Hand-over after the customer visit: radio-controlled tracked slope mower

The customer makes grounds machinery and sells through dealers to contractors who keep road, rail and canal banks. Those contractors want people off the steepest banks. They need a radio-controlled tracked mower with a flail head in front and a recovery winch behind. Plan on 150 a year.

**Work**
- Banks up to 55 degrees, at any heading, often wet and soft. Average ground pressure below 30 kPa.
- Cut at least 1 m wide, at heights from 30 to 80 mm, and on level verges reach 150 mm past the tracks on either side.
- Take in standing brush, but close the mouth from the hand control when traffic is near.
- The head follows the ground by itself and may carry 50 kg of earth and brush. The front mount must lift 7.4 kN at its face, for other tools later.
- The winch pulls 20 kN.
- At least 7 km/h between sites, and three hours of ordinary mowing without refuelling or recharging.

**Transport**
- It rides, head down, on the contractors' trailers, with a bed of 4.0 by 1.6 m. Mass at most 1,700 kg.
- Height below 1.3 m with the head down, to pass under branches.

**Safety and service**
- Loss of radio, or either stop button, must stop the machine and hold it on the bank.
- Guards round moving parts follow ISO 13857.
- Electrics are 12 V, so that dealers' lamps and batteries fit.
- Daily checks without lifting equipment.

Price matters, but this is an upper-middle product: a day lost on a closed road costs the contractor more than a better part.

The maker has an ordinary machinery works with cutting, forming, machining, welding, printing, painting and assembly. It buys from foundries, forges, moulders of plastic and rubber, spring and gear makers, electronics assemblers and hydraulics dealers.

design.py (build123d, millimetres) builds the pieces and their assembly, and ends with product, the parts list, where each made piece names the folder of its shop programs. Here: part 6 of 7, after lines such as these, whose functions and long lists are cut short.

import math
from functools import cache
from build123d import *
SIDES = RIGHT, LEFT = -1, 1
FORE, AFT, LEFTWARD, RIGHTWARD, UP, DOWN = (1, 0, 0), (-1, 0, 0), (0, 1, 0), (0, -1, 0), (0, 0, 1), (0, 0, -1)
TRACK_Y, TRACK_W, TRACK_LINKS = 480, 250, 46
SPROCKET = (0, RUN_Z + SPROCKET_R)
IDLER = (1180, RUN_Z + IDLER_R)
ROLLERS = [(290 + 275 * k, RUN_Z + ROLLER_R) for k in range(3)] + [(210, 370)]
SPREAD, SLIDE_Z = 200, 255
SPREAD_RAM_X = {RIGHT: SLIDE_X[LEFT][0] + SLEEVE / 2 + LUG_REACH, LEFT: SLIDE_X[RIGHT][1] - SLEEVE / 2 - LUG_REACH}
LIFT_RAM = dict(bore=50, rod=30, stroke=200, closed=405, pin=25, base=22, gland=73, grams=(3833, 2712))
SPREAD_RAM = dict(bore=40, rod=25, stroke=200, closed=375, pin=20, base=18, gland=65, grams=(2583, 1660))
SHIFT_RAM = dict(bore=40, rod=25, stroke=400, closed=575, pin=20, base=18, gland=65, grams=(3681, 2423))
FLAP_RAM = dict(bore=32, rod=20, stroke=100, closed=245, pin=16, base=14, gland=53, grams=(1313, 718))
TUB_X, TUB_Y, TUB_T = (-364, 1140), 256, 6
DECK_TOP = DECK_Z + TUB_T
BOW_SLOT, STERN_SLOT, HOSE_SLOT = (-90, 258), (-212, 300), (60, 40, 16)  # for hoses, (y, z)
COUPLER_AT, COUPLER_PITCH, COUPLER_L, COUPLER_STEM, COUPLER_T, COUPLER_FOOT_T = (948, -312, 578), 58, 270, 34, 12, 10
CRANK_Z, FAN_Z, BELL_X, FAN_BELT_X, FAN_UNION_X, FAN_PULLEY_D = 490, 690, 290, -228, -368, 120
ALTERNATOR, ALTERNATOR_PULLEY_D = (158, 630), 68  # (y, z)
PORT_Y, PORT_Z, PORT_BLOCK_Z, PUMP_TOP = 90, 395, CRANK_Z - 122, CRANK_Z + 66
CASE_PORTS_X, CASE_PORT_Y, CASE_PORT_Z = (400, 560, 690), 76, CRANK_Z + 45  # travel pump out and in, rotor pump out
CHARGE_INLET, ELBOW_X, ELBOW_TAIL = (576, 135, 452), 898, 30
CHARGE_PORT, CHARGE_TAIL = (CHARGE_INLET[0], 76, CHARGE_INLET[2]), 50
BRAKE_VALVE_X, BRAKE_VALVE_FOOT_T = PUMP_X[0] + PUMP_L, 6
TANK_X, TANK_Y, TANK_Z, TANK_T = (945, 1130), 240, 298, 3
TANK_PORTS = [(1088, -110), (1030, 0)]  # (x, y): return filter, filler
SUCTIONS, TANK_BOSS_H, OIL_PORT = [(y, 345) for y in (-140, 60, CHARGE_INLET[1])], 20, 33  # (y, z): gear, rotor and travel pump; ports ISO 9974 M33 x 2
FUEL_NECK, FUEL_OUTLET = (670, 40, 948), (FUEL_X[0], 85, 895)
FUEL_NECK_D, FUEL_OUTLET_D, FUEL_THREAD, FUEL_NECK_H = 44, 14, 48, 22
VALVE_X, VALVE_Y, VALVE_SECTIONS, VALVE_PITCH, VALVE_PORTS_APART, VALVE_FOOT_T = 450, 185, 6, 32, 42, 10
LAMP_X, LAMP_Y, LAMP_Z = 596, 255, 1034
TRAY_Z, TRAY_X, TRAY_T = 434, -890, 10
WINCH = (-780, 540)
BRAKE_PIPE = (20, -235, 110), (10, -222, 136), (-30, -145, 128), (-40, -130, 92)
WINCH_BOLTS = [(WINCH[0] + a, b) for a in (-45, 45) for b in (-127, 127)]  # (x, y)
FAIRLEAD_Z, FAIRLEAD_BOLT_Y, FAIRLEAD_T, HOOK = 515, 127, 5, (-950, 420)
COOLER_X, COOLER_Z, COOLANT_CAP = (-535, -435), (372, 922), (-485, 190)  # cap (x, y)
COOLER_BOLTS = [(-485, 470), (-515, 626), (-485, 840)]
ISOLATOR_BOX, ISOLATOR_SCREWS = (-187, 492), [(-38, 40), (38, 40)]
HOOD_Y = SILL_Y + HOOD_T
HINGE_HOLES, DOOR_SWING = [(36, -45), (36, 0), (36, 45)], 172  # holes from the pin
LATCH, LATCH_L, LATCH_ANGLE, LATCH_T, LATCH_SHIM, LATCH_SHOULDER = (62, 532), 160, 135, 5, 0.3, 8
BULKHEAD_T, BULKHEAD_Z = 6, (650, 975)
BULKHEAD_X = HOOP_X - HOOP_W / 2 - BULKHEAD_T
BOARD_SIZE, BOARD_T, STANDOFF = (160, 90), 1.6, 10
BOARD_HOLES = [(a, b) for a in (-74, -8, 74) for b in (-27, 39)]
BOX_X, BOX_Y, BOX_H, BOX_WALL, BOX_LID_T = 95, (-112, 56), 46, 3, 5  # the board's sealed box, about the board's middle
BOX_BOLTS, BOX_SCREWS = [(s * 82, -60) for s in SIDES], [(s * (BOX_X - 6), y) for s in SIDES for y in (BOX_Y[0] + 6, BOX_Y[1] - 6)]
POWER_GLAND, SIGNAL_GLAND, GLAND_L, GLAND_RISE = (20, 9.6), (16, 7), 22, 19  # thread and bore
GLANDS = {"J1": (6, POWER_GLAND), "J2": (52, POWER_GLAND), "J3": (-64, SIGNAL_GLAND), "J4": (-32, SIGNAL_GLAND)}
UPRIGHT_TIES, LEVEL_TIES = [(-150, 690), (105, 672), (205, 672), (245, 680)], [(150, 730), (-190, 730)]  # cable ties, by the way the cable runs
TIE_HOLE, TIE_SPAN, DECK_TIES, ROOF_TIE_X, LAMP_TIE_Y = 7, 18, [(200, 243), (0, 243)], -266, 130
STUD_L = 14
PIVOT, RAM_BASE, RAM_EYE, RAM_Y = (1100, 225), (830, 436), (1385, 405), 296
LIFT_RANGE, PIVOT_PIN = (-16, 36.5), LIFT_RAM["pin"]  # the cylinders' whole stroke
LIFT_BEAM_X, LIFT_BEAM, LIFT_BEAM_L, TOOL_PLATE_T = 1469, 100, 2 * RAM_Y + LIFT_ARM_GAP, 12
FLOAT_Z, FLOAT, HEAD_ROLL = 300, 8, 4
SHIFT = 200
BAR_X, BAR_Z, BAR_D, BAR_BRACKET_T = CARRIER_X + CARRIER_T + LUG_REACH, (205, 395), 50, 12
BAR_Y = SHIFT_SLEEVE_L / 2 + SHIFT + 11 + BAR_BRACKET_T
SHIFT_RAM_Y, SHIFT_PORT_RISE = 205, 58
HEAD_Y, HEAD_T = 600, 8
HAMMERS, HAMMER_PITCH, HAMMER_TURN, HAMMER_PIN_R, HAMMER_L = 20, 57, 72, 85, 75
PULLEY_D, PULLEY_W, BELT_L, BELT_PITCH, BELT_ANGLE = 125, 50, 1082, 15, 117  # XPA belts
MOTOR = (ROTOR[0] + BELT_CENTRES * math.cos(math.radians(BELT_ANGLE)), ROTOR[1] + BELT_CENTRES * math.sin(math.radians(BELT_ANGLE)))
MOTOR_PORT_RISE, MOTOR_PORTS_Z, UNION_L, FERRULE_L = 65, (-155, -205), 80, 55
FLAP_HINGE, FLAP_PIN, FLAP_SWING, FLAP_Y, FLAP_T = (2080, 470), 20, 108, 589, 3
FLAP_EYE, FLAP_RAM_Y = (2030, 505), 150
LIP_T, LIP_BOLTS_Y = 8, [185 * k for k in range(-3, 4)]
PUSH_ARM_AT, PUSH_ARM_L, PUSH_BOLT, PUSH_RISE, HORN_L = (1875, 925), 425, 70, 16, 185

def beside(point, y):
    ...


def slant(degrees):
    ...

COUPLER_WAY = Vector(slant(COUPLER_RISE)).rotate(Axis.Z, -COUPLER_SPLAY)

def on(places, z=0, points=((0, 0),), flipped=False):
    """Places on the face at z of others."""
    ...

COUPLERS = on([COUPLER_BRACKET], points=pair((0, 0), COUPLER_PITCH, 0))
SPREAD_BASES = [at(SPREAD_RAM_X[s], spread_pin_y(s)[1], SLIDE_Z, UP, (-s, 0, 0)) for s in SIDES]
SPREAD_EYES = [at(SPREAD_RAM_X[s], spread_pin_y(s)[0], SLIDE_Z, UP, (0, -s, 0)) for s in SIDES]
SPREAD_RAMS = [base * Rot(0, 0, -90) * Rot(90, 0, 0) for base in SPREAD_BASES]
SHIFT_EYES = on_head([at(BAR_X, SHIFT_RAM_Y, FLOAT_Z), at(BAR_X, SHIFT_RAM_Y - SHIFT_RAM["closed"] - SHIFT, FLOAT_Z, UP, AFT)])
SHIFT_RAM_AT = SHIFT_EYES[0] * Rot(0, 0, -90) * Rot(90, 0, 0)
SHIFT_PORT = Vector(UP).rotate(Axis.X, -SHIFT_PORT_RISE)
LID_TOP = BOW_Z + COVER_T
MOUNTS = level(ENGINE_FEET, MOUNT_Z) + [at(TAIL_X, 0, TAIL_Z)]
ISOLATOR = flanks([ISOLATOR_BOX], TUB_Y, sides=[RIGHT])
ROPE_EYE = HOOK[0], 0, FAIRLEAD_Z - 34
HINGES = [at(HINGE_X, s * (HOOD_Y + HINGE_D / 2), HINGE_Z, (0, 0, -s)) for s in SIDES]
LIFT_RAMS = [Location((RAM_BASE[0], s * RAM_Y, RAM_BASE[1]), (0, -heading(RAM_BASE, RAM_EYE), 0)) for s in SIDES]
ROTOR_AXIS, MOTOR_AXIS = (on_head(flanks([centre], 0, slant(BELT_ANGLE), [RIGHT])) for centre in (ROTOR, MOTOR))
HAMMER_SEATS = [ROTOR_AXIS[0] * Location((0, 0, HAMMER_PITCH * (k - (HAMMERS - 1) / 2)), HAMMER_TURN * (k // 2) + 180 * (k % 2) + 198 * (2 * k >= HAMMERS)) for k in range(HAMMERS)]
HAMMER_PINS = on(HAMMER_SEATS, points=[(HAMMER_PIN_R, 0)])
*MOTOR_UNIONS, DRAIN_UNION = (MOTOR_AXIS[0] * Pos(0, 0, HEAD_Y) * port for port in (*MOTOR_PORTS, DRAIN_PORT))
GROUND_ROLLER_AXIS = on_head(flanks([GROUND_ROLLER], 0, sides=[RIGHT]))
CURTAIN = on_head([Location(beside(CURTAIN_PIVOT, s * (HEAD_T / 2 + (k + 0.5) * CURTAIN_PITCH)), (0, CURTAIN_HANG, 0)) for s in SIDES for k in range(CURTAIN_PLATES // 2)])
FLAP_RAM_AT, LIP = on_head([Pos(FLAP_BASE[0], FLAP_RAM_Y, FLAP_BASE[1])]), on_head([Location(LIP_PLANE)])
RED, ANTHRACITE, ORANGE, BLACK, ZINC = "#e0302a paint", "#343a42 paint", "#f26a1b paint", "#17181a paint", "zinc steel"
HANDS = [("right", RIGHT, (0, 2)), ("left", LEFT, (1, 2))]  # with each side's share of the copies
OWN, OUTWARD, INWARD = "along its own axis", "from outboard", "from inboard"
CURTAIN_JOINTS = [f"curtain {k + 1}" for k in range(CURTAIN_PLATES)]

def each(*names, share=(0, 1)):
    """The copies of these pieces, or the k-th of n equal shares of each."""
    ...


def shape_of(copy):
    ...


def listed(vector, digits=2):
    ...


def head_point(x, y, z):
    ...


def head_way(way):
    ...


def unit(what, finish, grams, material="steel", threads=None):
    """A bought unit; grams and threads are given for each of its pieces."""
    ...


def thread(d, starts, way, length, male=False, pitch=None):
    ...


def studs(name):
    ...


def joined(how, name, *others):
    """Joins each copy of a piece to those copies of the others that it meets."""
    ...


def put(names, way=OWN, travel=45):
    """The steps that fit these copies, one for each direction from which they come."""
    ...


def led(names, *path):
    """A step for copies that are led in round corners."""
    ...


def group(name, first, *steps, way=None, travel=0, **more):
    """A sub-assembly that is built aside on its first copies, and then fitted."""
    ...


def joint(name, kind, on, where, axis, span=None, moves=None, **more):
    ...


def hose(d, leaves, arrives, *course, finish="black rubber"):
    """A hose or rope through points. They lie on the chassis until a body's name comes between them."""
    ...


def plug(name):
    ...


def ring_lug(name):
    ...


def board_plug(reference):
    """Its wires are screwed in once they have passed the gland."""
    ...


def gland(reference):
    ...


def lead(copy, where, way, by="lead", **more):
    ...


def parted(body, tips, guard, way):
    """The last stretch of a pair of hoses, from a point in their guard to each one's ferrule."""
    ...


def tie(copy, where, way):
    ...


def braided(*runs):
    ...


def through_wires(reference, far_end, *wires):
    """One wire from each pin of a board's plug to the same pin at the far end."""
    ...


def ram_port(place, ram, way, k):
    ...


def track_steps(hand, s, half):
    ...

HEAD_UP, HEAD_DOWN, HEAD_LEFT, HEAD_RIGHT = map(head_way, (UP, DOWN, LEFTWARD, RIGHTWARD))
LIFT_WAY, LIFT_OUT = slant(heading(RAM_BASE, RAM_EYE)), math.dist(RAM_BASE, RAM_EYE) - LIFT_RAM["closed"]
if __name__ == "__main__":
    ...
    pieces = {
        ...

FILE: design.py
        **unit("hose union DN6 with ferrule, stud ISO 9974 M14 x 1.5", ZINC, {"Drain union": 60}, threads={"Drain union": thread(14, [(0, 0, 0)], DOWN, 12, True, 1.5)}),
        **unit("V-pulley SPA 125 x 3, bore 40 with keyway", "blackened steel", {"Rotor pulley": 3400}, "cast iron"),
        **unit("V-pulley SPA 125 x 3, bore 30 with keyway", "blackened steel", {"Motor pulley": 3600}, "cast iron"),
        **unit("flat-face coupler pair ISO 16028 DN19 on a bulkhead stem M30 x 2", ZINC, {"Coupler": 1700}, threads={"Coupler": thread(30, [(0, 0, 0)], DOWN, COUPLER_STEM, True, 2)}),
        **unit("bulkhead nut M30 x 2", ZINC, {"Coupler nut": 38}, threads={"Coupler nut": thread(30, [(0, 0, 0)], UP, 9, pitch=2)}),
        **unit("dry air cleaner 5 in with bracket and stack", "black plastic", {"Air cleaner": 1900}, "PP"),
        **unit("dry air cleaner 5 in with bracket and stack", ZINC, {"Cleaner clip": 12}),
        **unit("cyclone pre-cleaner for a 48 mm stack, with band clip", "black plastic", {"Pre cleaner": 400}, "PP"),
        **unit("exhaust silencer with spark arrester", "#55524e paint", {"Silencer": 5200}),
        **unit("water and oil cooler 550 x 512 with fan shroud, header tank, pressure cap and 1 bar oil bypass", BLACK, {"Cooler": 24000}, "aluminium",
               {"Cooler": [t for s in SIDES for t in thread(8, [beside(bolt, s * TUB_Y) for bolt in COOLER_BOLTS], (0, -s, 0), 16)]}),
        **{name: entry for what, name, grams in (("tank-top return filter 10 micron, 90 l/min, 1 bar bypass, down pipe", "Return filter", 1300), ("oil filler breather with dipstick", "Filler cap", 180),
                                                 ("suction strainer with hose tail", "Suction strainer", 260), ("magnetic drain plug", "Drain plug", 190),
                                                 ("suction strainer with swivel elbow", "Elbow strainer", 340), ("swivel elbow with hose tail", "Charge elbow", 330))
           for name, entry in unit(what + ", M33 x 2 with NBR bonded seal", ZINC, {name: grams}, threads={name: thread(OIL_PORT, [(0, 0, 0)], DOWN, 16, True)}).items()},
        **unit("spin-weld filler neck M48 x 3", "black plastic", {"Fuel neck": 18}, "HDPE", {"Fuel neck": thread(FUEL_THREAD, [(0, 0, FUEL_NECK_H)], DOWN, 18, True, 3)}),
        **unit("diesel screw cap M48 x 3 with NBR gasket, tether, vent and roll-over valve", "black plastic", {"Fuel cap": 70}, "PA6", {"Fuel cap": thread(FUEL_THREAD, [(0, 0, 0)], DOWN, 14, pitch=3)}),
        **unit("hydraulic winch 20 kN: orbital motor, planetary gearbox and brake, 15 m of rope", BLACK, {"Winch": 24000},
             threads={"Winch": thread(10, [(x - WINCH[0], y, TRAY_Z - WINCH[1]) for x, y in WINCH_BOLTS], UP, 24)}),
        **unit("hydraulic winch 20 kN: orbital motor, planetary gearbox and brake, 15 m of rope", "#6d7075 paint", {"Winch drum": 8000}),
        **unit("spin-weld tank union for diesel feed and return, with weighted pick-up", "black plastic", {"Fuel outlet": 40}, "HDPE"),
        **unit("roller fairlead, bolts 254 apart", ZINC, {"Fairlead": 3800}),
        **unit("eye hook 2 t", ORANGE, {"Hook": 700}),

        **unit("AGM starter battery 12 V 70 Ah, case L3, M8 studs", "black plastic", {"Battery": 20500}, "PP", {"Battery": studs("Battery")}),
        **unit("battery terminal fuse 30 A, 58 V, slow, sealed cube on its holder, M8 stud", "black plastic", {"Main fuse": 70}, "PA6", {"Main fuse": studs("Main fuse")}),
        **unit("battery isolator switch 12 V 250 A with lever", "black plastic", {"Isolator": 190}, "PA6", {"Isolator": thread(22, [beside(ISOLATOR_BOX, TUB_T - TUB_Y)], RIGHTWARD, 20, True,
             1.5) + studs("Isolator")}),
        **unit("battery isolator switch 12 V 250 A with lever", "#d42a1e plastic", {"Isolator key": 12}, "PA6"),
        **unit("panel nut M22 x 1.5", "black plastic", {"Isolator nut": 2, "Stop button nut": 2}, "PA6", dict.fromkeys(("Isolator nut", "Stop button nut"), thread(22, [(0, 0, 0)], UP, 5, pitch=1.5))),
        **unit("emergency stop button 22 mm, 40 mm head, twist release, 2 NC", "#d42a1e plastic", {"Stop button": 60}, "PA6", {"Stop button": thread(22, [(0, 0, 0)], DOWN, 14, True, 1.5)}),
        **unit("mobile machine controller 12 V, CAN, 28 outputs of 3 A, IP67", "aluminium", {"Controller": 1100}, "aluminium"),
        **unit("radio receiver 2.4 GHz 12 V, CAN, two stop contacts, IP67", "#e0b020 plastic", {"Receiver": 450}, "PA6"),
        **unit("two-axis tilt sensor 12 V, CAN, IP67", "black plastic", {"Tilt sensor": 90}, "PA6"),
        **unit("die-cast box 190 x 168 x 46, IP67, with pressure vent, tapped for glands", "aluminium", {"Board box": 560}, "aluminium",
               {"Board box": thread(3, [(*p, STANDOFF) for p in BOARD_HOLES], DOWN, 7) + thread(4, [(*p, BOX_H) for p in BOX_SCREWS], DOWN, 14) + thread(6, BOX_BOLTS, UP, 12)
                + [thread(d, [(x, BOX_Y[0], GLAND_RISE)], LEFTWARD, 8, pitch=1.5)[0] for x, (d, _) in GLANDS.values()]}),
        **unit("lid of the die-cast box, with its gasket", "aluminium", {"Board lid": 300}, "aluminium"),
        **{name: unit(f"cable gland M{d} x 1.5, IP68, with multi-hole insert", "black plastic", {name: 10}, "PA6", {name: thread(d, [(0, 0, 0)], DOWN, 8, True, 1.5)})[name]
           for name, (d, _) in (("Power gland", POWER_GLAND), ("Signal gland", SIGNAL_GLAND))},
        **unit("horn 12 V 36 W", BLACK, {"Horn": 220}),
        **unit("LED work lamp 12 V 18 W, M8 tapped foot", BLACK, {"Work lamp": 320}, "aluminium", {"Work lamp": thread(8, [(0, 0, 0)], DOWN, 14)}),
        **unit("LED beacon 12 V 12 W, M12 stud with M8 socket", "#f28a1b plastic", {"Beacon": 300}, "PC", {"Beacon": thread(12, [(0, 0, 0)], DOWN, 20, True)}),
        **unit("dome aerial 2.4 GHz, M12 stud with SMA socket", "black plastic", {"Aerial": 60}, "PA6", {"Aerial": thread(12, [(0, 0, 0)], DOWN, 20, True)}),
    }

    bodies = {"chassis": ["Tub-1"]}
    joints, couples, loops, stops, drives = [], [], [], [], []

    for hand, s, half in HANDS:
        own = lambda *names: each(*names, share=half)
        quarter, track = (2 * half[0], 4), f"{hand} track"
        bodies |= {
            track: own("Track", "Inner track plate", "Drive rib", "Outer track plate", "Frame roof", "Guide wall", "Tensioner wall", "Idler guide", "Slide beam", "Beam end", "Tail pad", "Pad screw",
                       "Final drive", "Final drive bolt", "Roller axle", "Roller inner ring", "Roller spacer", "Roller shim", "Roller bolt", "Idler arm", "Idler fork", "Idler hub",
                       "Idler outer ring", "Idler seal", "Tensioner", "Tensioner foot bolt", "Tensioner nose bolt", "Sprocket cover", "Cover bolt", "Oil cap", "Oil cap bolt", "Grease hatch",
                       "Hatch bolt", "Wall bolt", "Cap plug")
            + each("Ram lug", "Ram pin", "Ram pin clip", share=(2 + half[0], 6)),
            f"{hand} sprocket": own("Final drive hub", "Sprocket", "Sprocket screw"),
            f"{hand} idler": own("Idler axle", "Idler shim", "Idler inner ring", "Idler wheel", "Idler cap", "Idler bolt", "Idler plug"),
            f"{hand} door": each(f"{hand.title()} door") + own("Door vent", "Door rivet", "Door leaf") + each("Hinge bolt", "Hinge nut", share=quarter),
            f"{hand} latch": own("Door latch"),
            f"{hand} spread barrel": own("Spread barrel"),
            f"{hand} spread rod": own("Spread rod"),
            f"{hand} lift barrel": own("Lift barrel"),
            f"{hand} lift rod": own("Lift rod"),
        }
        joints += [
            joint(f"{hand} spread", "slide", "chassis", (SPREAD_RAM_X[s], s * TUB_Y, SLIDE_Z), (0, s, 0), (0, SPREAD), track),
            joint(f"{hand} spread barrel", "hinge", "chassis", SPREAD_BASES[half[0]].position, UP, (-0.3, 0.3)),
            joint(f"{hand} spread rod", "slide", f"{hand} spread barrel", SPREAD_BASES[half[0]].position, (0, s, 0), (0, SPREAD)),
            joint(f"{hand} sprocket", "hinge", track, beside(SPROCKET, s * TRACK_Y), LEFTWARD),
            joint(f"{hand} idler", "hinge", track, beside(IDLER, s * TRACK_Y), LEFTWARD),
            joint(f"{hand} latch", "hinge", "chassis", beside(LATCH, s * HOOD_Y), RIGHTWARD, holds_by=own("Wave washer", "Door latch")),
            joint(f"{hand} door", "hinge", "chassis", HINGES[half[0]].position, (0, 0, -s), (0, DOOR_SWING), after={f"{hand} latch": 90}, holds_by="hand"),
            joint(f"{hand} lift barrel", "hinge", "chassis", beside(RAM_BASE, s * RAM_Y), RIGHTWARD, (-8, 18)),
            joint(f"{hand} lift rod", "slide", f"{hand} lift barrel", beside(RAM_BASE, s * RAM_Y), LIFT_WAY, (-LIFT_OUT, LIFT_RAM["stroke"] - LIFT_OUT)),
        ]
        couples.append({"follows": f"{hand} idler", "drive": f"{hand} sprocket", "between": own("Idler wheel")[:1] + own("Sprocket"), "belt": own("Track")[0]})
        for k, roller in enumerate(ROLLERS):
            name = f"{hand} roller {k + 1}"
            bodies[name] = each("Track roller", "Roller outer ring", "Roller seal", share=(half[0] * len(ROLLERS) + k, 2 * len(ROLLERS)))
            joints.append(joint(name, "hinge", track, beside(roller, s * TRACK_Y), LEFTWARD))
            couples.append({"follows": name, "drive": f"{hand} sprocket", "between": bodies[name][:1] + own("Sprocket"), "belt": own("Track")[0]})
        loops += [{"between": [f"{hand} lift rod", "lift"], "at": listed(beside(RAM_EYE, s * RAM_Y)), "axis": list(LEFTWARD)},
                  {"between": [f"{hand} spread rod", track], "at": listed(SPREAD_EYES[half[0]].position), "axis": list(UP)}]
        stops += [{"joint": f"{hand} spread", "at": end, "between": own("Spread rod", "Spread barrel")} for end in (0, SPREAD)]
        stops.append({"joint": f"{hand} door", "at": 0, "between": each(f"{hand.title()} door") + own("Sill")})
        drives += [{"joint": f"{hand} sprocket", "by": own("Final drive", "Final drive hub"), "rated": 1100, "peak": 1370, "speed": 855, "brake": True},
                   {"joint": f"{hand} spread", "by": own("Spread barrel", "Spread rod"), "rated": 13500, "peak": 22000, "speed": 30, "brake": True}]

    bodies |= {
        "crank": each("Crankshaft", "Coupling", "Coupling bolt", "Pump shaft"),
        "fan": each("Fan"),
        "alternator": each("Alternator pulley"),
        "isolator": each("Isolator key"),
        "winch": each("Winch drum"),
        "hook": each("Hook"),
        "lift": each("Inner lift arm", "Outer lift arm", "Pivot boss", "Pivot bush", "Lift beam", "Tool plate", "Float boss", "Float bush", "Lift rod pin") + each("Lift clip")[4:],
        "carrier": each("Carrier plate", "Float pin", "Float cap", "Float bolt", "Float peg", "Carrier rib", "Shift sleeve", "Shift bush", "Shift wiper", "Thrust washer")
        + each("Ram lug", "Ram pin", "Ram pin clip", share=(4, 6)),
        "shift barrel": each("Shift barrel"),
        "shift rod": each("Shift rod"),
        "head": each("Right head plate", "Left head plate", "Head shell", "Head back", "Head rib", "Head floor", "Bar bracket", "Motor hood", "Case post", "Belt case", "Case bolt", "Shift bar",
                     "Rotor bearing", "Slot cover", "Slot filler", "Wing rib", "Lug gusset", "Bearing screw", "Bearing nut", "Jack block", "Jack screw", "Jack nut", "Skirt nut", "Motor union", "Drain union",
                     "Rotor belt", "Rotor motor", "Motor bolt", "Ground inner ring", "Ground roller stub", "Ground roller bolt", "Skid", "Skid web", "Skid bolt",
                     "Skid nut", "Skirt", "Skirt strip", "Skirt bolt", "Flap base lug", "Flap pin", "Flap clip", "Rear push leg", "Front push leg", "Push knee", "Push arm", "Push bar", "Push horn",
                     "Push gusset", "Push sleeve",
                     "Push shim", "Push bolt", "Push nut")
        + each("Ram lug", "Ram pin", "Ram pin clip", share=(5, 6)) + each("End washer")[:4] + each("End bolt")[:4] + ["Flap ram pin-1", "Flap ram clip-1"],
        "rotor": each("Rotor tube", "Drive stub", "Idle stub", "Hammer lug", "Hammer bush", "Hammer bolt", "Hammer nut", "Rotor bearing insert", "Set screw", "Rotor key", "Rotor pulley")
        + ["End washer-5", "End bolt-5"],
        "motor": each("Motor shaft", "Motor pulley") + ["End washer-6", "End bolt-6"],
        "ground roller": each("Ground roller tube", "Ground roller hub", "Ground outer ring", "Ground seal"),
        "flap": each("Flap", "Flap beam", "Flap cheek", "Flap lever", "Flap lip", "Lip strip", "Lip bolt", "Lip nut", "Curtain hanger", "Curtain rod", "Curtain bolt") + ["Flap ram pin-2", "Flap ram clip-2"],
        "flap barrel": each("Flap barrel"),
        "flap rod": each("Flap rod"),
        **{f"hammer {k + 1}": [hammer] for k, hammer in enumerate(each("Hammer"))},
        **{name: [plate] for name, plate in zip(CURTAIN_JOINTS, each("Curtain plate"))},
    }
    joints += [
        joint("crank", "hinge", "chassis", (0, 0, CRANK_Z), FORE),
        joint("fan", "hinge", "chassis", (FAN_BELT_X, 0, FAN_Z), FORE),
        joint("alternator", "hinge", "chassis", (FAN_BELT_X, *ALTERNATOR), FORE),
        joint("isolator", "hinge", "chassis", ISOLATOR[0].position, RIGHTWARD, (0, 90), holds_by=["Isolator-1", "Isolator key-1"]),
        # The drum winds all 15 m of rope; these ranges are the stretch in which the hook hangs between fairlead and ground
        joint("winch", "hinge", "chassis", beside(WINCH, 0), LEFTWARD, (-22, 240)),
        joint("rope", "cord", "chassis", ROPE_EYE, DOWN, (-25, 265), "hook"),
        joint("lift", "hinge", "chassis", beside(PIVOT, 0), RIGHTWARD, LIFT_RANGE),
        # The head rocks freely between the peg's stops and follows the ground; on level ground it has to be lifted to reach both
        joint("float", "hinge", "lift", (LIFT_BEAM_X, 0, FLOAT_Z), FORE, (-FLOAT - HEAD_ROLL, FLOAT - HEAD_ROLL), "carrier", holds_by="load", after={"lift": 10}),
        joint("shift", "slide", "carrier", (BAR_X, 0, FLOAT_Z), HEAD_LEFT, (-SHIFT, SHIFT), "head"),
        joint("shift barrel", "hinge", "carrier", SHIFT_EYES[0].position, HEAD_UP, (-0.3, 0.3)),
        joint("shift rod", "slide", "shift barrel", SHIFT_EYES[0].position, HEAD_LEFT, (-SHIFT, SHIFT)),
        joint("motor", "hinge", "head", head_point(*beside(MOTOR, -HEAD_Y)), HEAD_RIGHT),
        joint("rotor", "hinge", "head", ROTOR_AXIS[0].position, HEAD_RIGHT),
        joint("ground roller", "hinge", "head", GROUND_ROLLER_AXIS[0].position, HEAD_LEFT),
        joint("flap", "hinge", "head", head_point(*beside(FLAP_HINGE, 0)), HEAD_LEFT, (0, FLAP_SWING)),
        joint("flap barrel", "hinge", "head", FLAP_RAM_AT[0].position, HEAD_RIGHT, (-1, 7)),
        joint("flap rod", "slide", "flap barrel", FLAP_RAM_AT[0].position, FORE, (0, FLAP_RAM["stroke"])),
        *(joint(f"hammer {k + 1}", "hinge", "rotor", pin.position, HEAD_RIGHT, slack=True) for k, pin in enumerate(HAMMER_PINS)),
        *(joint(name, "hinge", "flap", plate.position, HEAD_LEFT, slack=True) for name, plate in zip(CURTAIN_JOINTS, CURTAIN)),
    ]
    couples += [
        {"follows": "fan", "drive": "crank", "between": ["Fan-1", "Crankshaft-1"], "belt": "Fan belt-1"},
        {"follows": "alternator", "drive": "crank", "between": ["Alternator pulley-1", "Crankshaft-1"], "belt": "Fan belt-1"},
        {"follows": "rotor", "drive": "motor", "between": ["Rotor pulley-1", "Motor pulley-1"], "belt": "Rotor belt-2"},  # three belts share the pull
        {"follows": "rope", "drive": "winch", "ratio": 1.1, "drum": "Winch drum-1"},  # on the rope's top layer
    ]
    loops += [{"between": ["flap rod", "flap"], "at": head_point(*beside(FLAP_EYE, FLAP_RAM_Y)), "axis": HEAD_LEFT},
              {"between": ["shift rod", "head"], "at": listed(SHIFT_EYES[1].position, 3), "axis": HEAD_UP}]
    stops += [{"joint": "float", "at": s * FLOAT - HEAD_ROLL, "between": ["Float peg-1", "Tool plate-1"]} for s in SIDES]
    stops += [{"joint": "lift", "at": end, "between": ["Lift rod-1", "Lift barrel-1"]} for end in LIFT_RANGE]
    stops += [{"joint": "shift", "at": s * SHIFT, "between": ["Shift rod-1", "Shift barrel-1"]} for s in SIDES]
    # The engine alone gives power; the other drives take it from its pumps through the hoses. A cylinder's brake is the load check in its valve section
    drives += [
        {"joint": "crank", "by": ["Engine-1", "Crankshaft-1"], "rated": 106, "peak": 120, "speed": 15600},
        {"joint": "lift", "by": ["Lift barrel-1", "Lift rod-1"], "rated": 7000, "peak": 8800, "speed": 15, "brake": True},  # both cylinders together
        {"joint": "shift", "by": ["Shift barrel-1", "Shift rod-1"], "rated": 13500, "peak": 22000, "speed": 70, "brake": True},
        {"joint": "motor", "by": ["Rotor motor-1", "Motor shaft-1"], "rated": 68, "peak": 76, "speed": 18000},
        {"joint": "flap", "by": ["Flap barrel-1", "Flap rod-1"], "rated": 100, "peak": 168, "speed": 45, "brake": True},
        {"joint": "winch", "by": ["Winch-1", "Winch drum-1"], "rated": 950, "peak": 1250, "speed": 150, "brake": True},
    ]

    # Welds are MAG: fillets, with butt welds at the tubes' mitres. The oil tank's seams are closed all round. Each weldment is powder-coated as a whole.
    # Seats of bearings and bushes are bored after welding. The welded rotor is straightened, and its journals are ground in line.
    # It is then balanced in two planes to G6.3, with hammers matched by weight; the weights differ from rotor to rotor and aren't drawn
    joins = [
        *joined("weld", "Tub", "Bow plate", "Stern plate", "Deck", "Sill web", "Slide sleeve", "Engine bracket", "Coupler foot", "Tank cleat"),
        *joined("weld", "Coupler foot", "Coupler bracket", "Tank cleat"),
        *joined("weld", "Sill", "Deck", "Sill web", "Pin keeper"),
        *joined("weld", "Tail seat", "Slide sleeve"),
        *joined("weld", "Deck", "Shelf post", "Cleat"),
        *joined("weld", "Tank shelf", "Cleat"),
        *joined("weld", "Ram lug", "Slide sleeve", "Inner track plate", "Carrier plate", "Head back"),
        *joined("weld", "Cross tube", "Stern plate", "Tube plug", "Roof rail", "Beacon plate"),
        *joined("weld", "Inner track plate", "Frame roof", "Guide wall", "Tensioner wall", "Slide beam", "Drive rib"),
        *joined("weld", "Outer track plate", "Frame roof", "Guide wall", "Tensioner wall"),
        *joined("weld", "Idler arm", "Idler guide"),
        *joined("weld", "Slide beam", "Beam end"),
        *joined("weld", "Idler fork", "Idler arm", "Idler hub"),
        *joined("weld", "Oil tank shell", "Oil tank front", "Oil tank back", "Oil tank lid"),
        *joined("weld", "Oil tank lid", "Oil tank front", "Oil tank back", "Tank boss"),
        *joined("weld", "Tank boss", "Oil tank back", "Oil tank shell", "Filler neck"),
        *joined("weld", "Sump deck", "Oil tank shell", "Oil tank front", "Oil tank back"),
        *joined("weld", "Tank baffle", "Sump deck", "Oil tank front", "Oil tank back"),
        *joined("weld", "Oil tank lid", "Filler neck", "Vent pipe"),
        *joined("weld", "Filler neck", "Vent pipe"),
        *joined("weld", "Fuel tank", "Fuel neck", "Fuel outlet"),  # spin-welded
        *joined("weld", "Cooler cheek", "Cooler lid", "Cheek rib"),
        *joined("weld", "Hoop leg", "Hoop bar", "Hoop foot", "Bulkhead", "Roof rail"),
        *joined("weld", "Hoop bar", "Eye boss", "Lamp tab", "Roof rail"),
        *joined("weld", "Roof rail", "Roof", "Beacon plate"),
        *joined("weld", "Rear post", "Post ear", "Winch rail", "Winch stay"),
        *joined("weld", "Winch knuckle", "Winch rail", "Winch stay"),
        *joined("weld", "Winch tray", "Winch rail", "Winch knuckle", "Winch stay"),  # its floor along the rails, and both faces of the fairlead's wall at each end
        *joined("weld", "Lift beam", "Inner lift arm", "Outer lift arm", "Tool plate", "Float boss"),
        *joined("weld", "Pivot boss", "Inner lift arm", "Outer lift arm"),
        *joined("weld", "Carrier plate", "Float pin", "Float peg", "Carrier rib"),
        *joined("weld", "Carrier rib", "Shift sleeve"),
        *joined("weld", "Right head plate", "Head shell", "Head back", "Motor hood", "Case post", "Jack block", "Wing rib", "Lug gusset"),
        *joined("weld", "Left head plate", "Head shell", "Head back", "Wing rib"),
        *joined("weld", "Head back", "Head rib", "Bar bracket", "Flap base lug", "Lug gusset"),
        *joined("weld", "Head rib", "Lug gusset"),
        *joined("weld", "Slot cover", "Slot filler"),
        *joined("weld", "Head shell", "Head rib", "Head back"),
        *joined("weld", "Head floor", "Head shell", "Head back", "Right head plate", "Left head plate"),
        *joined("weld", "Rotor tube", "Drive stub", "Idle stub", "Hammer lug"),
        *joined("weld", "Ground roller tube", "Ground roller hub"),
        *joined("weld", "Skid", "Skid web"),
        *joined("weld", "Flap", "Flap beam", "Flap cheek", "Flap lever"),
        *joined("weld", "Flap beam", "Curtain hanger"),
        *joined("weld", "Push knee", "Rear push leg", "Front push leg", "Push arm"),
        *joined("weld", "Push bar", "Push arm", "Push horn", "Push gusset"),
        *joined("weld", "Push arm", "Push gusset"),
        *joined("weld", "Push sleeve", "Rear push leg", "Front push leg", "Push arm"),
        *joined("press", "Track roller", "Roller outer ring", "Roller seal"),
        *joined("press", "Idler hub", "Idler outer ring", "Idler seal"),
        *joined("press", "Ground roller hub", "Ground outer ring", "Ground seal"),
        *joined("press", "Pivot boss", "Pivot bush"),
        *joined("press", "Float boss", "Float bush"),
        *joined("press", "Shift sleeve", "Shift bush", "Shift wiper"),
        *joined("press", "Rotor bearing insert", "Drive stub"),  # the idle one slides on, and its set screws are tightened once both housings are bolted
        # Clinch nuts hold by the sheet that flows into their groove
        *joined("press", "Hinge nut", "Right door", "Left door", "Nose"),
        *joined("press", "Cowl nut", "Cooler cheek"),
        *joined("press", "Hatch nut", "Nose"),
        *joined("press", "Skirt nut", "Head back"),
        *joined("press", "Idler cap", "Idler plug"),
        *joined("snap", "Oil cap", "Cap plug"),
        *joined("clamp", "Air cleaner", "Pre cleaner"),
        *joined("clamp", "Tub", "Drive hose trim", "Lift hose trim"),  # the trims grip by their own spring core
        *joined("clamp", "Slot trim", "Bow plate", "Stern plate"),
        *joined("glue", "Strap pad", "Battery strap", "Tank strap"),
    ]

    chassis_steps = [
        {"put": ["Tub-1"]}, *put("Slide sleeve", travel=2 * TUB_Y + 10), *put(each("Ram lug")[:4] + each("Engine bracket", "Tail seat"), UP, 320), *put("Bow plate", FORE), *put("Stern plate", AFT),
        *put(["Cross tube-1"], AFT), *put(each("Tube plug")[:2]), *put(each("Sill web", "Coupler foot"), OUTWARD), *put(each("Coupler bracket", "Tank cleat"), OUTWARD),
        *put("Deck", UP), *put("Sill", OUTWARD), *put("Pin keeper"), *put(each("Shelf post") + each("Cleat")[:2], UP),
        {"put": each("Drive hose trim", "Lift hose trim", "Slot trim"), "in_place": "wound"},  # pressed on along the edge
        *put("Sill bolt"), *put("Slide collar"), *put("Collar bolt"),
        *(step for _, s, half in HANDS for step in put(each("Spread barrel", "Spread rod", share=half), (0, s, 0), 420)),
        *put(each("Ram pin")[:2], travel=60), *put(each("Ram pin clip")[:2], DOWN, 12), *put("Belly cover"), *put("Belly bolt"),
        *put("Isolator", LEFTWARD), *put("Isolator nut"), *put("Isolator key"), *put("Isolator cover"), *put("Isolator cover screw"),
    ]
    lift_steps = [
        *(step for _, _, half in HANDS for step in put(each("Lift barrel", "Lift rod", share=half), FORE, 420)),
        *group("lift frame", ["Lift beam-1"], put("Float boss", AFT, 130), put("Tool plate", FORE), put("Inner lift arm", AFT), put("Outer lift arm", OUTWARD), put("Pivot boss", travel=80),
               put(each("Pivot bush", "Float bush")), way=FORE, travel=200),
        *put("Ram spacer", DOWN, 60), *put(each("Lift pin", "Lift rod pin"), travel=110), *put("Lift clip", INWARD, 12),
    ]
    power_steps = [
        *(step for k in range(len(MOUNTS)) for step in put(each("Mount plate", "Mount rubber", share=(k, len(MOUNTS))), UP)), led(each("Mount nut"), (0, 0, -25), (70, 0, 0)),
        # The engine comes with its fan belt on
        *group("power pack", each("Engine", "Crankshaft", "Fan", "Alternator pulley", "Belt guard"), [{"put": ["Fan belt-1"], "in_place": "wound"}], put("Coupling"), put("Coupling bolt"),
             put("Pump plate", FORE), put("Pump plate bolt"),
               put(each("Travel pump", "Pump shaft"), FORE, 60), put("Travel pump bolt", travel=32), put("Rotor pump", FORE),
               [led([bolt], (32, 0, 0), (0, -s * 80, 0)) for bolt, s in zip(each("Rotor pump bolt"), SIDES)], put("Gear pump", FORE),
               put("Gear pump bolt"), put("Tail foot", DOWN), put("Tail bolt"), put("Brake valve"), put("Brake valve bolt"), way=UP, travel=400),
        led(each("Tail nut"), (0, 0, 22), (30, 80, 0), (0, 0, 200)), led(each("Charge elbow"), (0, 20, 0), (420, 0, 0), (0, 0, 300)),
        *put("Engine nut", travel=22), *put(each("Air cleaner", "Cleaner clip", "Silencer"), OUTWARD), *put(each("Air cleaner bolt", "Silencer bolt"), travel=26), *put("Pre cleaner"),
        *put("Valve block"), *put("Valve bolt"),
        *group("oil tank", ["Oil tank shell-1"], put("Oil tank front", FORE), put("Oil tank back", AFT), put("Sump deck", travel=210), put("Tank baffle", travel=210), put("Oil tank lid"),
               put("Filler neck"), put("Vent pipe", OUTWARD), put("Tank boss"), put(each("Return filter", "Filler cap"), travel=265), put("Drain plug"), way=UP, travel=340),
        *(led([strainer], (-135, 0, 0), (0, s * 150 - y, 0), (0, 0, 30), (-435, 0, 0), (0, s * 300, 0))
          for strainer, (y, _), s in zip(each("Elbow strainer", "Suction strainer"), SUCTIONS, (RIGHT, LEFT, LEFT))),
        *put("Tank bolt"), *put("Battery"), *group("battery strap", ["Battery strap-1"], put(["Strap pad-1"], DOWN, 200), way=UP, travel=200), *put(each("Battery bolt", "Main fuse")),
        *group("tank shelf", ["Tank shelf-1"], put(each("Cleat")[2:], UP), way=UP, travel=60), *put("Shelf bolt"), *put("Tank mat"),
        *group("fuel tank", ["Fuel tank-1"], put(each("Fuel neck", "Fuel outlet")), way=UP, travel=60),
        *group("tank strap", ["Tank strap-1"], put(["Strap pad-2"], DOWN, 250), way=UP, travel=290), *put("Tank strap bolt"),
        *group("cooler", ["Cooler-1"], group("cooler box", ["Cooler lid-1"], put("Cooler cheek", DOWN), put("Cheek rib", OUTWARD), put("Cowl nut"), way=UP, travel=600), put("Cooler bolt"),
               group("rear cowl", ["Rear cowl-1"], put("Rear grille"), put("Grille rivet"), way=AFT, travel=90), put("Cowl bolt"), way=AFT, travel=150),
        *put("Cooler box bolt"), *put("Fan guard", OUTWARD), *put(each("Guard bolt", "Clip bolt")),
    ]
    cage_steps = [
        *group("cage", ["Hoop bar-1"], put("Hoop leg", DOWN), put("Hoop foot", DOWN), put(each("Roof rail", "Bulkhead"), AFT), put(["Cross tube-2"], AFT), put(each("Tube plug")[2:]),
               put(each("Roof", "Beacon plate", "Eye boss"), UP, 60), put("Lamp tab", FORE), put(each("Lifting eye", "Beacon", "Aerial", "Stop button"), travel=60), put(each("Roof nut", "Stop button nut")),
               put(each("Controller", "Receiver", "Tilt sensor", "Board box"), AFT), put("Horn"), put(each("Unit bolt", "Horn bolt", "Box bolt")), put(each("Power gland", "Signal gland"), travel=12),
               put("Relay board"), put("Board screw"), way=UP, travel=620),
        *(led(each("Hoop bolt", share=half), (0, 0, 140), (0, s * 90, 0)) for _, s, half in HANDS), *put("Hoop nut", travel=20),
        *group("winch frame", ["Winch tray-1"], put("Winch rail", OUTWARD), put("Winch knuckle", OUTWARD, 60), put("Winch stay", OUTWARD, 60), put("Rear post", FORE), put("Post ear", OUTWARD),
               put("Fairlead"), put("Fairlead bolt"), put("Fairlead nut"), put(each("Winch", "Winch drum"), UP, 250), put("Winch bolt"), way=AFT, travel=260),
        *put("Ear shim", AFT), *put("Ear bolt"), *put("Hook", AFT), led(each("Board lid"), (-70, 0, 0), (0, 400, 0)), *put("Lid screw", travel=20),
        *put(each("Terminal nut")[:3] + each("Terminal nut")[4:], travel=STUD_L), led(["Terminal nut-4"], (0, -STUD_L, 0), (-40, 0, 0), (0, 0, 90), (0, -250, 0)),
    ]
    running_gear_steps = [
        *(step for hand, s, half in HANDS for step in track_steps(hand, s, half) + put(each("Tail pad", share=half), travel=80) + put(each("Pad screw", share=half))),
        *(led([pin], (0, 0, 66), (0, -s * 30, 0), (-760, 0, 0)) for pin, s in zip(each("Ram pin")[2:4], SIDES)), *put(each("Ram pin clip")[2:4], DOWN, 12),
    ]
    hood_steps = [
        *group("nose", ["Nose-1"], put(["Nose vent-1"], INWARD), put(each("Nose rivet", share=(0, 2)) + each("Hatch nut") + each("Hinge nut", share=(1, 4)) + each("Hinge nut", share=(3, 4))),
             path=[[0, 0, 32], [720, 0, 0]]),
        *group("battery hatch", ["Battery hatch-1"], put(["Nose vent-2"], INWARD), put(each("Nose rivet", share=(1, 2))), way=LEFTWARD, travel=45), *put("Oil hatch"),
        *put(each("Nose bolt", "Hatch screw")), *put("Fuel cap"), *put("Work lamp", FORE, 80), *put("Lamp bolt"), *put("Coupler"),
        *(led([nut], COUPLER_WAY * -26, (0, 0, -drop), (400, 0, 0)) for nut, drop in zip(each("Coupler nut")[::-1], (94, 44))),
        *(step for hand, s, half in HANDS for step in group(
            f"{hand} door", each(f"{hand.title()} door"), put(each("Door vent", share=half), INWARD), put(each("Door rivet", share=half) + each("Hinge nut", share=(2 * half[0], 4))),
            put(each("Fixed leaf", "Door leaf", share=half), OUTWARD), put(each("Hinge bolt", share=(2 * half[0], 4))), way=(0, s, 0), travel=120)),
        *put(each("Hinge bolt", share=(1, 4)) + each("Hinge bolt", share=(3, 4))),
        *put("Latch washer"), *put("Latch shim"), *put("Door latch"), *put("Wave washer"), *put("Latch screw"),
    ]
    head_steps = [
        *group("carrier", ["Carrier plate-1"], put("Float pin", FORE, 160), put("Float peg"), put(each("Carrier rib") + each("Ram lug", share=(4, 6)), FORE), put("Shift sleeve", HEAD_RIGHT, 260),
               put("Shift bush", travel=50), put("Shift wiper"), put(["Thrust washer-2"], AFT, 135),
               [led(each("Shift barrel", "Shift rod"), (1.5, 0, 0), head_way((0, -380, 0)))],  # held forward in the ribs, so that its port passes the float pin
               put(["Ram pin-5"], travel=56), put(["Ram pin clip-5"], HEAD_DOWN, 12), way=FORE, travel=140),
        *put(["Thrust washer-1"], AFT), *put("Float cap"), *put("Float bolt"),
        *group("head", ["Head shell-1"], put("Head rib", AFT), group("head back", ["Head back-1"], put("Skirt nut"), put(["Lug gusset-1"], FORE), put(["Lug gusset-2"], FORE), way=HEAD_UP, travel=280),
               put(each("Bar bracket") + each("Ram lug", share=(5, 6)), AFT), put("Flap base lug"),
               put("Right head plate", HEAD_RIGHT), put("Left head plate", HEAD_LEFT), put("Head floor", HEAD_DOWN),
               put(["Wing rib-1"], HEAD_RIGHT), put(each("Motor hood", "Jack block") + ["Wing rib-2"], HEAD_LEFT),
               put(each("Case post", "Bearing screw"), travel=55),
               [led(each("Jack screw"), Vector(head_way(slant(BELT_ANGLE))) * 36, head_way((0, 200, 0)), head_way((0, 0, 250)))], put("Jack nut", travel=22),
               group("rotor", ["Rotor tube-1"], put(each("Drive stub", "Idle stub")),
                     *(put(each("Hammer lug", share=(k, HAMMERS)), seat.x_axis.direction) for k, seat in enumerate(HAMMER_SEATS)),
                     *(group(f"hammer {k + 1}", [f"Hammer-{k + 1}"], put([f"Hammer bush-{k + 1}"]), way=seat.x_axis.direction, travel=50) + put([f"Hammer bolt-{k + 1}"], travel=82)
                       + put([f"Hammer nut-{k + 1}"], travel=24) for k, seat in enumerate(HAMMER_SEATS)),
                     way=head_way(slant(BELT_ANGLE + 180)), travel=380),
               *(group(f"{hand} slot cover", each("Slot cover", share=half), put(each("Slot filler", share=half), head_way((0, -s, 0))), way=head_way((0, s, 0)), travel=110) for hand, s, half in HANDS),
               put(each("Rotor bearing", "Rotor bearing insert"), travel=110), put("Bearing nut"), put("Set screw", travel=12),
               put(each("Rotor motor", "Motor shaft"), HEAD_LEFT, 240), put(each("Motor bolt", "Motor union", "Drain union")),
               put("Rotor key", head_way(slant(BELT_ANGLE))), put(each("Rotor pulley", "Motor pulley"), travel=55), put(each("End washer")[4:]), put(each("End bolt")[4:]),
               [{"put": each("Rotor belt"), "in_place": "wound"}],  # laid on with the motor slid down, then tightened by the jack screw
               group("ground roller", ["Ground roller tube-1"], put("Ground roller hub"), put(each("Ground inner ring", "Ground outer ring")), put("Ground seal"), put("Ground roller stub"),
                    way=HEAD_DOWN, travel=100),
               *(group(f"{hand} skid", each("Skid", share=half), put(each("Skid web", share=half), head_way((0, s, 0)), 60), way=head_way((0, s, 0)), travel=60) for hand, s, half in HANDS),
               put(each("Ground roller bolt", "Skid bolt")), [led(each("Skid nut", share=half), head_way((0, -s * 20, 0)), head_way((0, 0, -200))) for _, s, half in HANDS],
               put("Skirt"), put("Skirt strip"), put("Skirt bolt"),
               group("flap", ["Flap-1"], put("Flap beam", FORE), put("Flap lever", AFT), put(["Flap cheek-1"], HEAD_RIGHT), put(["Flap cheek-2"], HEAD_LEFT), put("Curtain hanger", FORE),
                     put("Flap lip"), put("Lip strip"), put("Lip bolt"),
                     [led([nut], shape_of(nut).location.z_axis.direction * 14, head_way((0, -40 if y > 0 else 40, 0)), (200, 0, 0)) for nut, y in zip(each("Lip nut"), LIP_BOLTS_Y)],
                     put("Curtain plate", FORE), put("Curtain rod", travel=2 * FLAP_Y), put("Curtain bolt"), way=HEAD_UP, travel=120),
               put("Flap pin"), put(["Flap clip-1"], HEAD_LEFT, 12), put(["Flap clip-2"], HEAD_RIGHT, 12), put(each("Flap barrel", "Flap rod"), HEAD_UP, 150), put("Flap ram pin"),
               put("Flap ram clip", HEAD_RIGHT, 12),
               group("push frame", ["Push bar-1"], put("Push arm", head_way(slant(PUSH_RISE + 180))), put("Push horn"), put("Push gusset", HEAD_UP), put(["Push knee-1", "Push knee-4"], HEAD_LEFT),
                     put(each("Rear push leg", "Front push leg"), HEAD_DOWN, 80), put("Push sleeve", HEAD_RIGHT), put(["Push knee-2", "Push knee-3"], HEAD_RIGHT), way=HEAD_UP, travel=260),
               put("Push shim", HEAD_UP, 120), put("Push bolt", travel=58), put("Push nut", travel=20), put("Belt case", travel=130), put("Case bolt"), way=FORE, travel=120),
        *put("Shift bar", travel=2 * BAR_Y + 10), *put(each("End washer")[:2], HEAD_DOWN, 120), *put(each("End washer")[2:4], HEAD_UP, 120), *put(each("End bolt")[:4]),
        *put(["Ram pin-6"], travel=56), *put(["Ram pin clip-6"], HEAD_DOWN, 12),
    ]

    rope = [hose(10, AFT, DOWN, (WINCH[0] - 58, 0, FAIRLEAD_Z), (TRAY_X - 20, 0, FAIRLEAD_Z), ROPE_EYE, finish=ORANGE), hose(10, DOWN, DOWN, ROPE_EYE, "hook", beside(HOOK, 0), finish=ORANGE)]

    # Hydraulic, coolant and fuel hoses; only those to the head show. The valve's sections, from the rear: winch, right spread, left spread, lift, side shift, flap.
    valve_port = lambda section, k: (VALVE_X + VALVE_PITCH * (section - 2.5), -VALVE_Y + VALVE_PORTS_APART * (0.5 - k), DECK_TOP)
    # All charge oil, some 30 l/min, leaves the closed loops through the pumps' cases, and takes their heat to the cooler on its way back to the tank.
    STRAINER_X, OIL_CORE_Z, FILTER = TANK_X[0] - TANK_BOSS_H - 30, 402, (*TANK_PORTS[0], LID_TOP + TANK_BOSS_H + 20)
    # The thin hoses to the head follow the rotor's, behind the lifted head, and branch off from their arch.
    thin_arch = lambda y, z: [(1225, y - 385, z + 690), (1310, y - 458, z + 815), "lift", (1440, y - 515, z + 960), "head", (1600, y - 490, z + 955), (1690 + z, y - 405, 810)]
    # Each track's hoses rise in a bow under the deck, which straightens as the track spreads
    track_bow = lambda hand, side, s: [(285 + 10 * s, side * 320, 415 - 12 * s), (195 + 8 * s, side * 318, 370 - 14 * s), f"{hand} track", (135 + 8 * s, side * 322, 225 - 16 * s),
                                       (56, side * 322, SPROCKET[1] - 19 * s)]
    FERRULES = {"chassis": on(COUPLERS, COUPLER_L), "head": on(MOTOR_UNIONS, UNION_L)}
    hoses = [
        hose(34, LEFTWARD, UP, (ELBOW_X, SUCTIONS[0][0] + ELBOW_TAIL, SUCTIONS[0][1]), (ELBOW_X, -33, 379), (ELBOW_X, 0, CRANK_Z - ELBOW_TAIL)),  # tank to gear pump
        hose(28, AFT, AFT, (STRAINER_X, *SUCTIONS[1]), (752, SUCTIONS[1][0], PORT_Z - 5)),  # tank to the rotor pump's charge pump
        hose(34, AFT, AFT, (STRAINER_X, *SUCTIONS[2]), Vector(CHARGE_INLET) + (CHARGE_TAIL, 0, 0)),  # tank to the travel pump's charge pump
        hose(18, AFT, AFT, (CASE_PORTS_X[2] - 12, CASE_PORT_Y, CASE_PORT_Z), (CASE_PORTS_X[1] + 12, CASE_PORT_Y, CASE_PORT_Z)),  # rotor pump's case to the travel pump's
        hose(24, LEFTWARD, AFT, (CASE_PORTS_X[0], 56, CASE_PORT_Z), (372, 165, 530), (280, 208, 505), (130, 200, 465), (-110, 190, 458), (-250, 150, 400),
             (COOLER_X[1], 100, OIL_CORE_Z)),  # both pumps' cases to cooler
        hose(28, FORE, FORE, (COOLER_X[1], 200, OIL_CORE_Z), (-330, 200, 385), (-180, 172, 298), (150, 170, 295), (300, 170, 316), (470, 190, 320), (650, 205, 385), (815, 190, 425), (885, 85, 462), (905, 10, 555),
             (955, -75, 612), (FILTER[0] - 38, *FILTER[1:])),  # cooler to return filter
        hose(14, UP, AFT, (835, -15, CRANK_Z + 42), (810, -80, 610), (700, -165, 605), (VALVE_X + 104, -VALVE_Y, DECK_TOP + 66)),  # gear pump to valve
        hose(18, FORE, LEFTWARD, (VALVE_X + 104, -VALVE_Y, DECK_TOP + 30), (640, -215, 545), (740, -225, 622), (900, -235, 635), (1030, -228, 630),
             (FILTER[0] - 10, FILTER[1] - 37, FILTER[2] + 6)),  # valve to return filter
        hose(8, RIGHTWARD, LEFTWARD, (BRAKE_VALVE_X - 20, -23, PUMP_TOP + 26), (425, -75, 610), (330, -130, 660), (200, -225, 700), (-150, -236, 700), (-320, -242, FAN_Z), (FAN_UNION_X, -212, FAN_Z),
             (FAN_UNION_X, -150, FAN_Z), (FAN_UNION_X, -11, FAN_Z)),  # fan's hub
        hose(30, LEFTWARD, AFT, (-168, 100, 785), (-180, 175, 842), (-275, 212, 880), (-390, 205, 885)),  # coolant, moulded to shape
        hose(30, LEFTWARD, AFT, (-150, 135, 500), (-250, 218, 490), (-390, 215, 482)),
        hose(8, UP, DOWN, *((WINCH[0] + x, y, WINCH[1] + z) for x, y, z in BRAKE_PIPE), finish=ZINC),  # the winch's own steel pipe, from its valve to its brake
        hose(12, RIGHTWARD, HEAD_RIGHT, (FILTER[0] + 14, FILTER[1] - 36, FILTER[2]), (1112, -222, 630), (1140, -285, 640), *thin_arch(0, 12), (1715, -235, 620),
             (1765, -255, 555), (DRAIN_UNION * Pos(0, 0, UNION_L / 2)).position),  # case drain of the rotor's motor
        *parted("chassis", FERRULES["chassis"], (1250, -474, 767), (0.66, -0.39, 0.65)), *parted("head", FERRULES["head"], (1896, -463, 824), (0.26, -0.15, 0.95)),
    ]
    for k, s in enumerate(SIDES):
        hoses += [
            hose(8, DOWN, DOWN, Vector(FUEL_OUTLET) + (-18, 5 * s, -11), (540, 90 + 5 * s, 760), (518, 95 + 5 * s, 672), (488, 100 + 5 * s, 634), (340, 95 + 5 * s, 675), (255 - 5 * s, -45, 700),
                 (110, -168 + 5 * s, 722), (0, -165 + 5 * s, 690)),  # fuel
            hose(20, RIGHTWARD, AFT, (382 + 25 * s, -PORT_Y, PORT_Z), (380 + 18 * s, -TUB_Y, 400 - 10 * s), *track_bow("right", RIGHT, s)),
            hose(20, LEFTWARD, AFT, (542 + 25 * s, PORT_Y, PORT_Z), (470 + 20 * s, TUB_Y, 375 - 16 * s), *track_bow("left", LEFT, s)),
            hose(10, (0, s, 0), AFT, (BRAKE_VALVE_X, s * 23, PUMP_TOP + 22), (BRAKE_VALVE_X, s * 72, 545), (BRAKE_VALVE_X, s * 76, 420), (450 + 8 * s, s * 125, 350), (405 + 45 * s, s * TUB_Y, 342),
                 (295, s * 290, 375), (250, s * 310, 360),
                 f"{HANDS[k][0]} track", (130, s * 302, 205), (56, s * 306, SPROCKET[1])),  # brake valve to brake
            hose(10, (0, s, 0), DOWN, (492 + 80 * s, s * PORT_Y, PORT_Z + 22), (425 + 40 * s, s * TUB_Y, 410), (330, s * 295, 455), (130, s * 290, 405), f"{HANDS[k][0]} track",
                 (38, s * 322, SPROCKET[1] + 48)),  # case drain
            hose(13, DOWN, AFT, valve_port(0, k), (290, -226 - 8 * s, 365), (190, -226 - 8 * s, 315), (-160, -226 - 8 * s, STERN_SLOT[1]), (TUB_X[0], STERN_SLOT[0] - 9 * s, STERN_SLOT[1]),
                 (-560, -212 - 9 * s, 305), (-635, -212 - 9 * s, 400), (-650, -212 - 12 * s, 550), (WINCH[0] + 45, -212 - 15 * s, 625)),
            hose(12, DOWN, DOWN, valve_port(1, k), (475, -160 - 65 * s, 380 + 25 * s), *[(520, -60, 340)][k:], ram_port(SPREAD_RAMS[0], SPREAD_RAM, LEFTWARD, k)),
            hose(12, DOWN, DOWN, valve_port(2, k), (560, -135 - 12 * s, 372), (630 + 8 * s, -55 + 5 * s, 348), *[(645, 170, 348)][:k], ram_port(SPREAD_RAMS[1], SPREAD_RAM, LEFTWARD, k)),
            hose(13, DOWN, FORE, valve_port(3, k), (640, -190, 368 - 14 * s)),  # to the tee of the lift cylinders
            *(hose(13, FORE, UP, (640, -190, 368 - 14 * s), *[(705 + 12 * s, -90, 328), (715 + 12 * s, 110, 328)][:2 * half[0]], (738, side * TUB_Y, 368 - 14 * s), (828, side * RAM_Y, 334 - 10 * s),
                   *[(1010, side * (RAM_Y + 22), 346), (1080, side * RAM_Y, 335)][:2 * k], f"{hand} lift barrel", ram_port(LIFT_RAMS[half[0]], LIFT_RAM, DOWN, k)) for hand, side, half in HANDS),
            hose(12, DOWN, head_way(slant(-SHIFT_PORT_RISE)), valve_port(4, k), (680, -130 - 8 * s, 322), (870, -100 - 8 * s, 312), (985, BOW_SLOT[0] - 8 * s, 265), (TUB_X[1], BOW_SLOT[0] - 8 * s, BOW_SLOT[1]),
                 "lift", (1290, -80 - 50 * s, 360), (1440, -60 - 170 * s, 440), "shift barrel", ram_port(SHIFT_RAM_AT, SHIFT_RAM, SHIFT_PORT, k)),
            hose(24, UP, COUPLER_WAY, (702 - 34 * s, -76, CRANK_Z - 62), (714 - 32 * s, -98, 510 + 6 * s), (800 - 22 * s, -212, 530 + 16 * s), (COUPLERS[k] * Pos(0, 0, -COUPLER_STEM)).position),
            hose(12, DOWN, HEAD_DOWN, valve_port(5, k), (585, -188 - 18 * s, 440), (700, -165 - 10 * s, 448), (850, -85 - 7 * s, 462), (895, -80 - 7 * s, 520), (946 - 6 * s, -137 - 5 * s, 596),
                 (1005 - 5 * s, -225 - 6 * s, 602), (1115, -285 - 7 * s, 612), *thin_arch(-7 * s, 0), head_point(1705 + 10 * s, -275, 640), head_point(1770 + 20 * s, -130, 525),
                 head_point(1850 + 50 * s, 20, 610), head_point(1878 + 60 * s, 115, 630), "flap barrel", ram_port(FLAP_RAM_AT[0], FLAP_RAM, UP, k)),  # valve to flap cylinder
        ]

    # Supply rails, all 12 V from the 70 Ah battery and the 55 A alternator; the isolator lies in the earth cable.
    #   BAT    30 A, from the slow main fuse on the battery to the relay board in 6 mm2, and back to the block (Engine harness); 19.4 A with all on, the horn too.
    #               The starter has its own 25 mm2 cable
    #   LOGIC   3 A: controller (Controller harness), tilt sensor, receiver and the engine's governor (bus cables), both channels of the stop loop
    #   DRIVE  15 A, cut by K1: controller outputs for 6 pump coils of 1.5 A, brake and fan coils of 0.8 A (Pump harness), and 12 valve coils and the float coil of 2 A (Valve cable);
    #               three pump coils, the brake and two others are on at most, 9.3 A
    #   RUN     5 A, cut by K2: the engine's fuel solenoid (Engine harness) and the beacon (Roof harness)
    #   AUX   7.5 A: controller outputs for lamps and horn (Light harness) and for the engine's start relay
    # That makes 25 of the controller's 28 outputs. It releases the brakes only while a travel stick is off centre.
    # Stop button and receiver each open both relays: the pumps centre, the brake valve vents the spring brakes, the valves lock the cylinders and the engine stops.
    # The controller reads DRIVE, and RUN over the bus, and won't start the engine if either stayed live with the loop open.
    FRONT_TIE_X, REAR_TIE_X, TO_GLAND = BULKHEAD_X + BULKHEAD_T + 5, BULKHEAD_X - 6, ["board", 75, "g"]

    CONDUIT, CONDUIT_R = "conduit 10", 7  # on the battery's two cables, which have no fuse and pass under the bulkhead's edge
    CONDUIT_TIE_X = BULKHEAD_X + BULKHEAD_T + CONDUIT_R
    BUS = [["LOGIC", "2", "2", "red", 0.4], ["GND", "3", "3", "black", 0.4], ["CAN_H", "4", "4", "white", 0.05], ["CAN_L", "5", "5", "blue", 0.05]]
    PUMPS, LAMP_LEAD = ("right", "left", "rotor"), lambda s: lead(f"Work lamp-{SIDES.index(s) + 1}", (LAMP_X - 8, s * (LAMP_Y - 42), LAMP_Z - 25), (0, -s, 0))
    harnesses = [
        {"name": "Starter cable", "ends": {"battery": ring_lug("plus"), "starter": ring_lug("starter")},
         "holds": {"t": tie("Bulkhead-1", (CONDUIT_TIE_X, *UPRIGHT_TIES[-1]), DOWN)},
         "runs": [{"via": ["battery", 420, [740, 272, 705], [560, 245, 755], "t", 380, [465, 230, 622], "starter"], "cover": CONDUIT}], "wires": [["BAT", "battery.1", "starter.1", "25 mm2 red", 55]]},
        {"name": "Battery earth cable", "ends": {"battery": ring_lug("minus"), "switch": ring_lug("isolator in")},
         "holds": {**{f"b{k}": tie("Bulkhead-1", (CONDUIT_TIE_X, *where), RIGHTWARD) for k, where in enumerate(LEVEL_TIES)},
                   **{f"d{k}": tie("Deck-1", (x, -y, DECK_TOP + CONDUIT_R), AFT) for k, (x, y) in enumerate(DECK_TIES)}},
         "runs": [{"via": ["battery", 195, [550, 215, 700], "b0", 350, "b1", 490, [512, -250, 685], [480, -248, 615], [330, -245, 520], "d0", 205, "d1", 190, "switch"], "cover": CONDUIT}],
         "wires": [["BAT_MINUS", "battery.1", "switch.1", "25 mm2 black", 55]]},
        {"name": "Engine earth cable", "ends": {"switch": ring_lug("isolator out"), "block": ring_lug("earth")},
         "runs": [["switch", 210, "block"]], "wires": [["GND", "switch.1", "block.1", "25 mm2 black", 55]]},
        {"name": "Engine harness", "ends": {"feed": {**board_plug("J1"), "amps": 32, "mm2": 6}, "board": board_plug("J5"), "engine": plug("engine"), "fuse": ring_lug("fuse"), "block": ring_lug("board earth")},
         "holds": {"g": gland("J1"), "y": tie("Bulkhead-1", (REAR_TIE_X, *UPRIGHT_TIES[1]), DOWN), "t": tie("Bulkhead-1", (FRONT_TIE_X - 2, *UPRIGHT_TIES[2]), UP)},
         "runs": [["feed", 76, "g"], TO_GLAND,
                  *braided(["g", 125, "y"], ["y", 295, [400, 70, 680], "engine"], ["y", 385, [400, 40, 670], [260, 20, 760], "block"], ["y", 175, [490, 140, 615], "t", 455, [600, 215, 790], "fuse"])],
         "wires": [["BAT", "feed.1", "fuse.1", "6 mm2 red", 19.4], ["GND", "feed.2", "block.1", "6 mm2 black", 18], *through_wires("J5", "engine", ("1 mm2 violet", 1.5), ("1 mm2 yellow", 0.3))]},
        {"name": "Controller harness", "after": "Board screw-1", "ends": {"board": board_plug("J2"), "controller": plug("power")},
         "holds": {"g": gland("J2")}, "runs": [TO_GLAND, *braided(["g", 170, [455, -28, 732], "controller"])],
         "wires": through_wires("J2", "controller", ("1 mm2 yellow", 0.3), *[("1.5 mm2 black", 8.2)] * 2, *[("1.5 mm2 red", 4.7)] * 2, ("1.5 mm2 orange", 6), ("0.75 mm2 brown", 1))},
        {"name": "Receiver harness", "after": "Board screw-1", "ends": {"board": board_plug("J3"), "receiver": plug("radio stop")},
         "holds": {"g": gland("J3")}, "runs": [TO_GLAND, *braided(["g", 145, [465, 168, 735], "receiver"])],
         "wires": through_wires("J3", "receiver", *((f"0.75 mm2 {colour}", 0.1) for colour in ("white", "grey", "blue", "green")))},
        {"name": "Sensor bus cable", "ends": {"a": plug("bus"), "b": plug("tilt in")}, "runs": [["a", 115, "b"]],
         "cables": [{"kind": "4x0.34 screened CAN cable, twisted pairs", "d": 5.8, "from": "a", "to": "b", "cores": BUS}]},
        {"name": "Receiver bus cable", "ends": {"a": plug("tilt out"), "b": plug("radio bus")}, "runs": [["a", 205, "b"]],
         "cables": [{"kind": "4x0.34 screened CAN cable, twisted pairs", "d": 5.8, "from": "a", "to": "b", "cores": BUS}]},
        {"name": "Engine bus cable", "ends": {"a": plug("engine bus"), "b": plug("governor")}, "runs": [["a", 200, "b"]],
         "cables": [{"kind": "4x0.34 screened CAN cable, twisted pairs", "d": 5.8, "from": "a", "to": "b", "cores": BUS}]},
        {"name": "Valve cable", "ends": {"a": plug("valves"), "b": plug("valve block")}, "runs": [["a", 455, [400, -215, 680], [250, -200, 660], [200, -195, 600], "b"]],
         "cables": [{"kind": "16x0.75 cable", "d": 11.5, "from": "a", "to": "b",
                     "cores": [[f"VALVE_{k}", str(k), str(k), "black", 2] for k in range(1, 2 * VALVE_SECTIONS + 1)] + [["FLOAT", "13", "13", "black", 2]]
                     + [["GND", pin, pin, "black", 2] for pin in ("14", "15", "16")]}]},
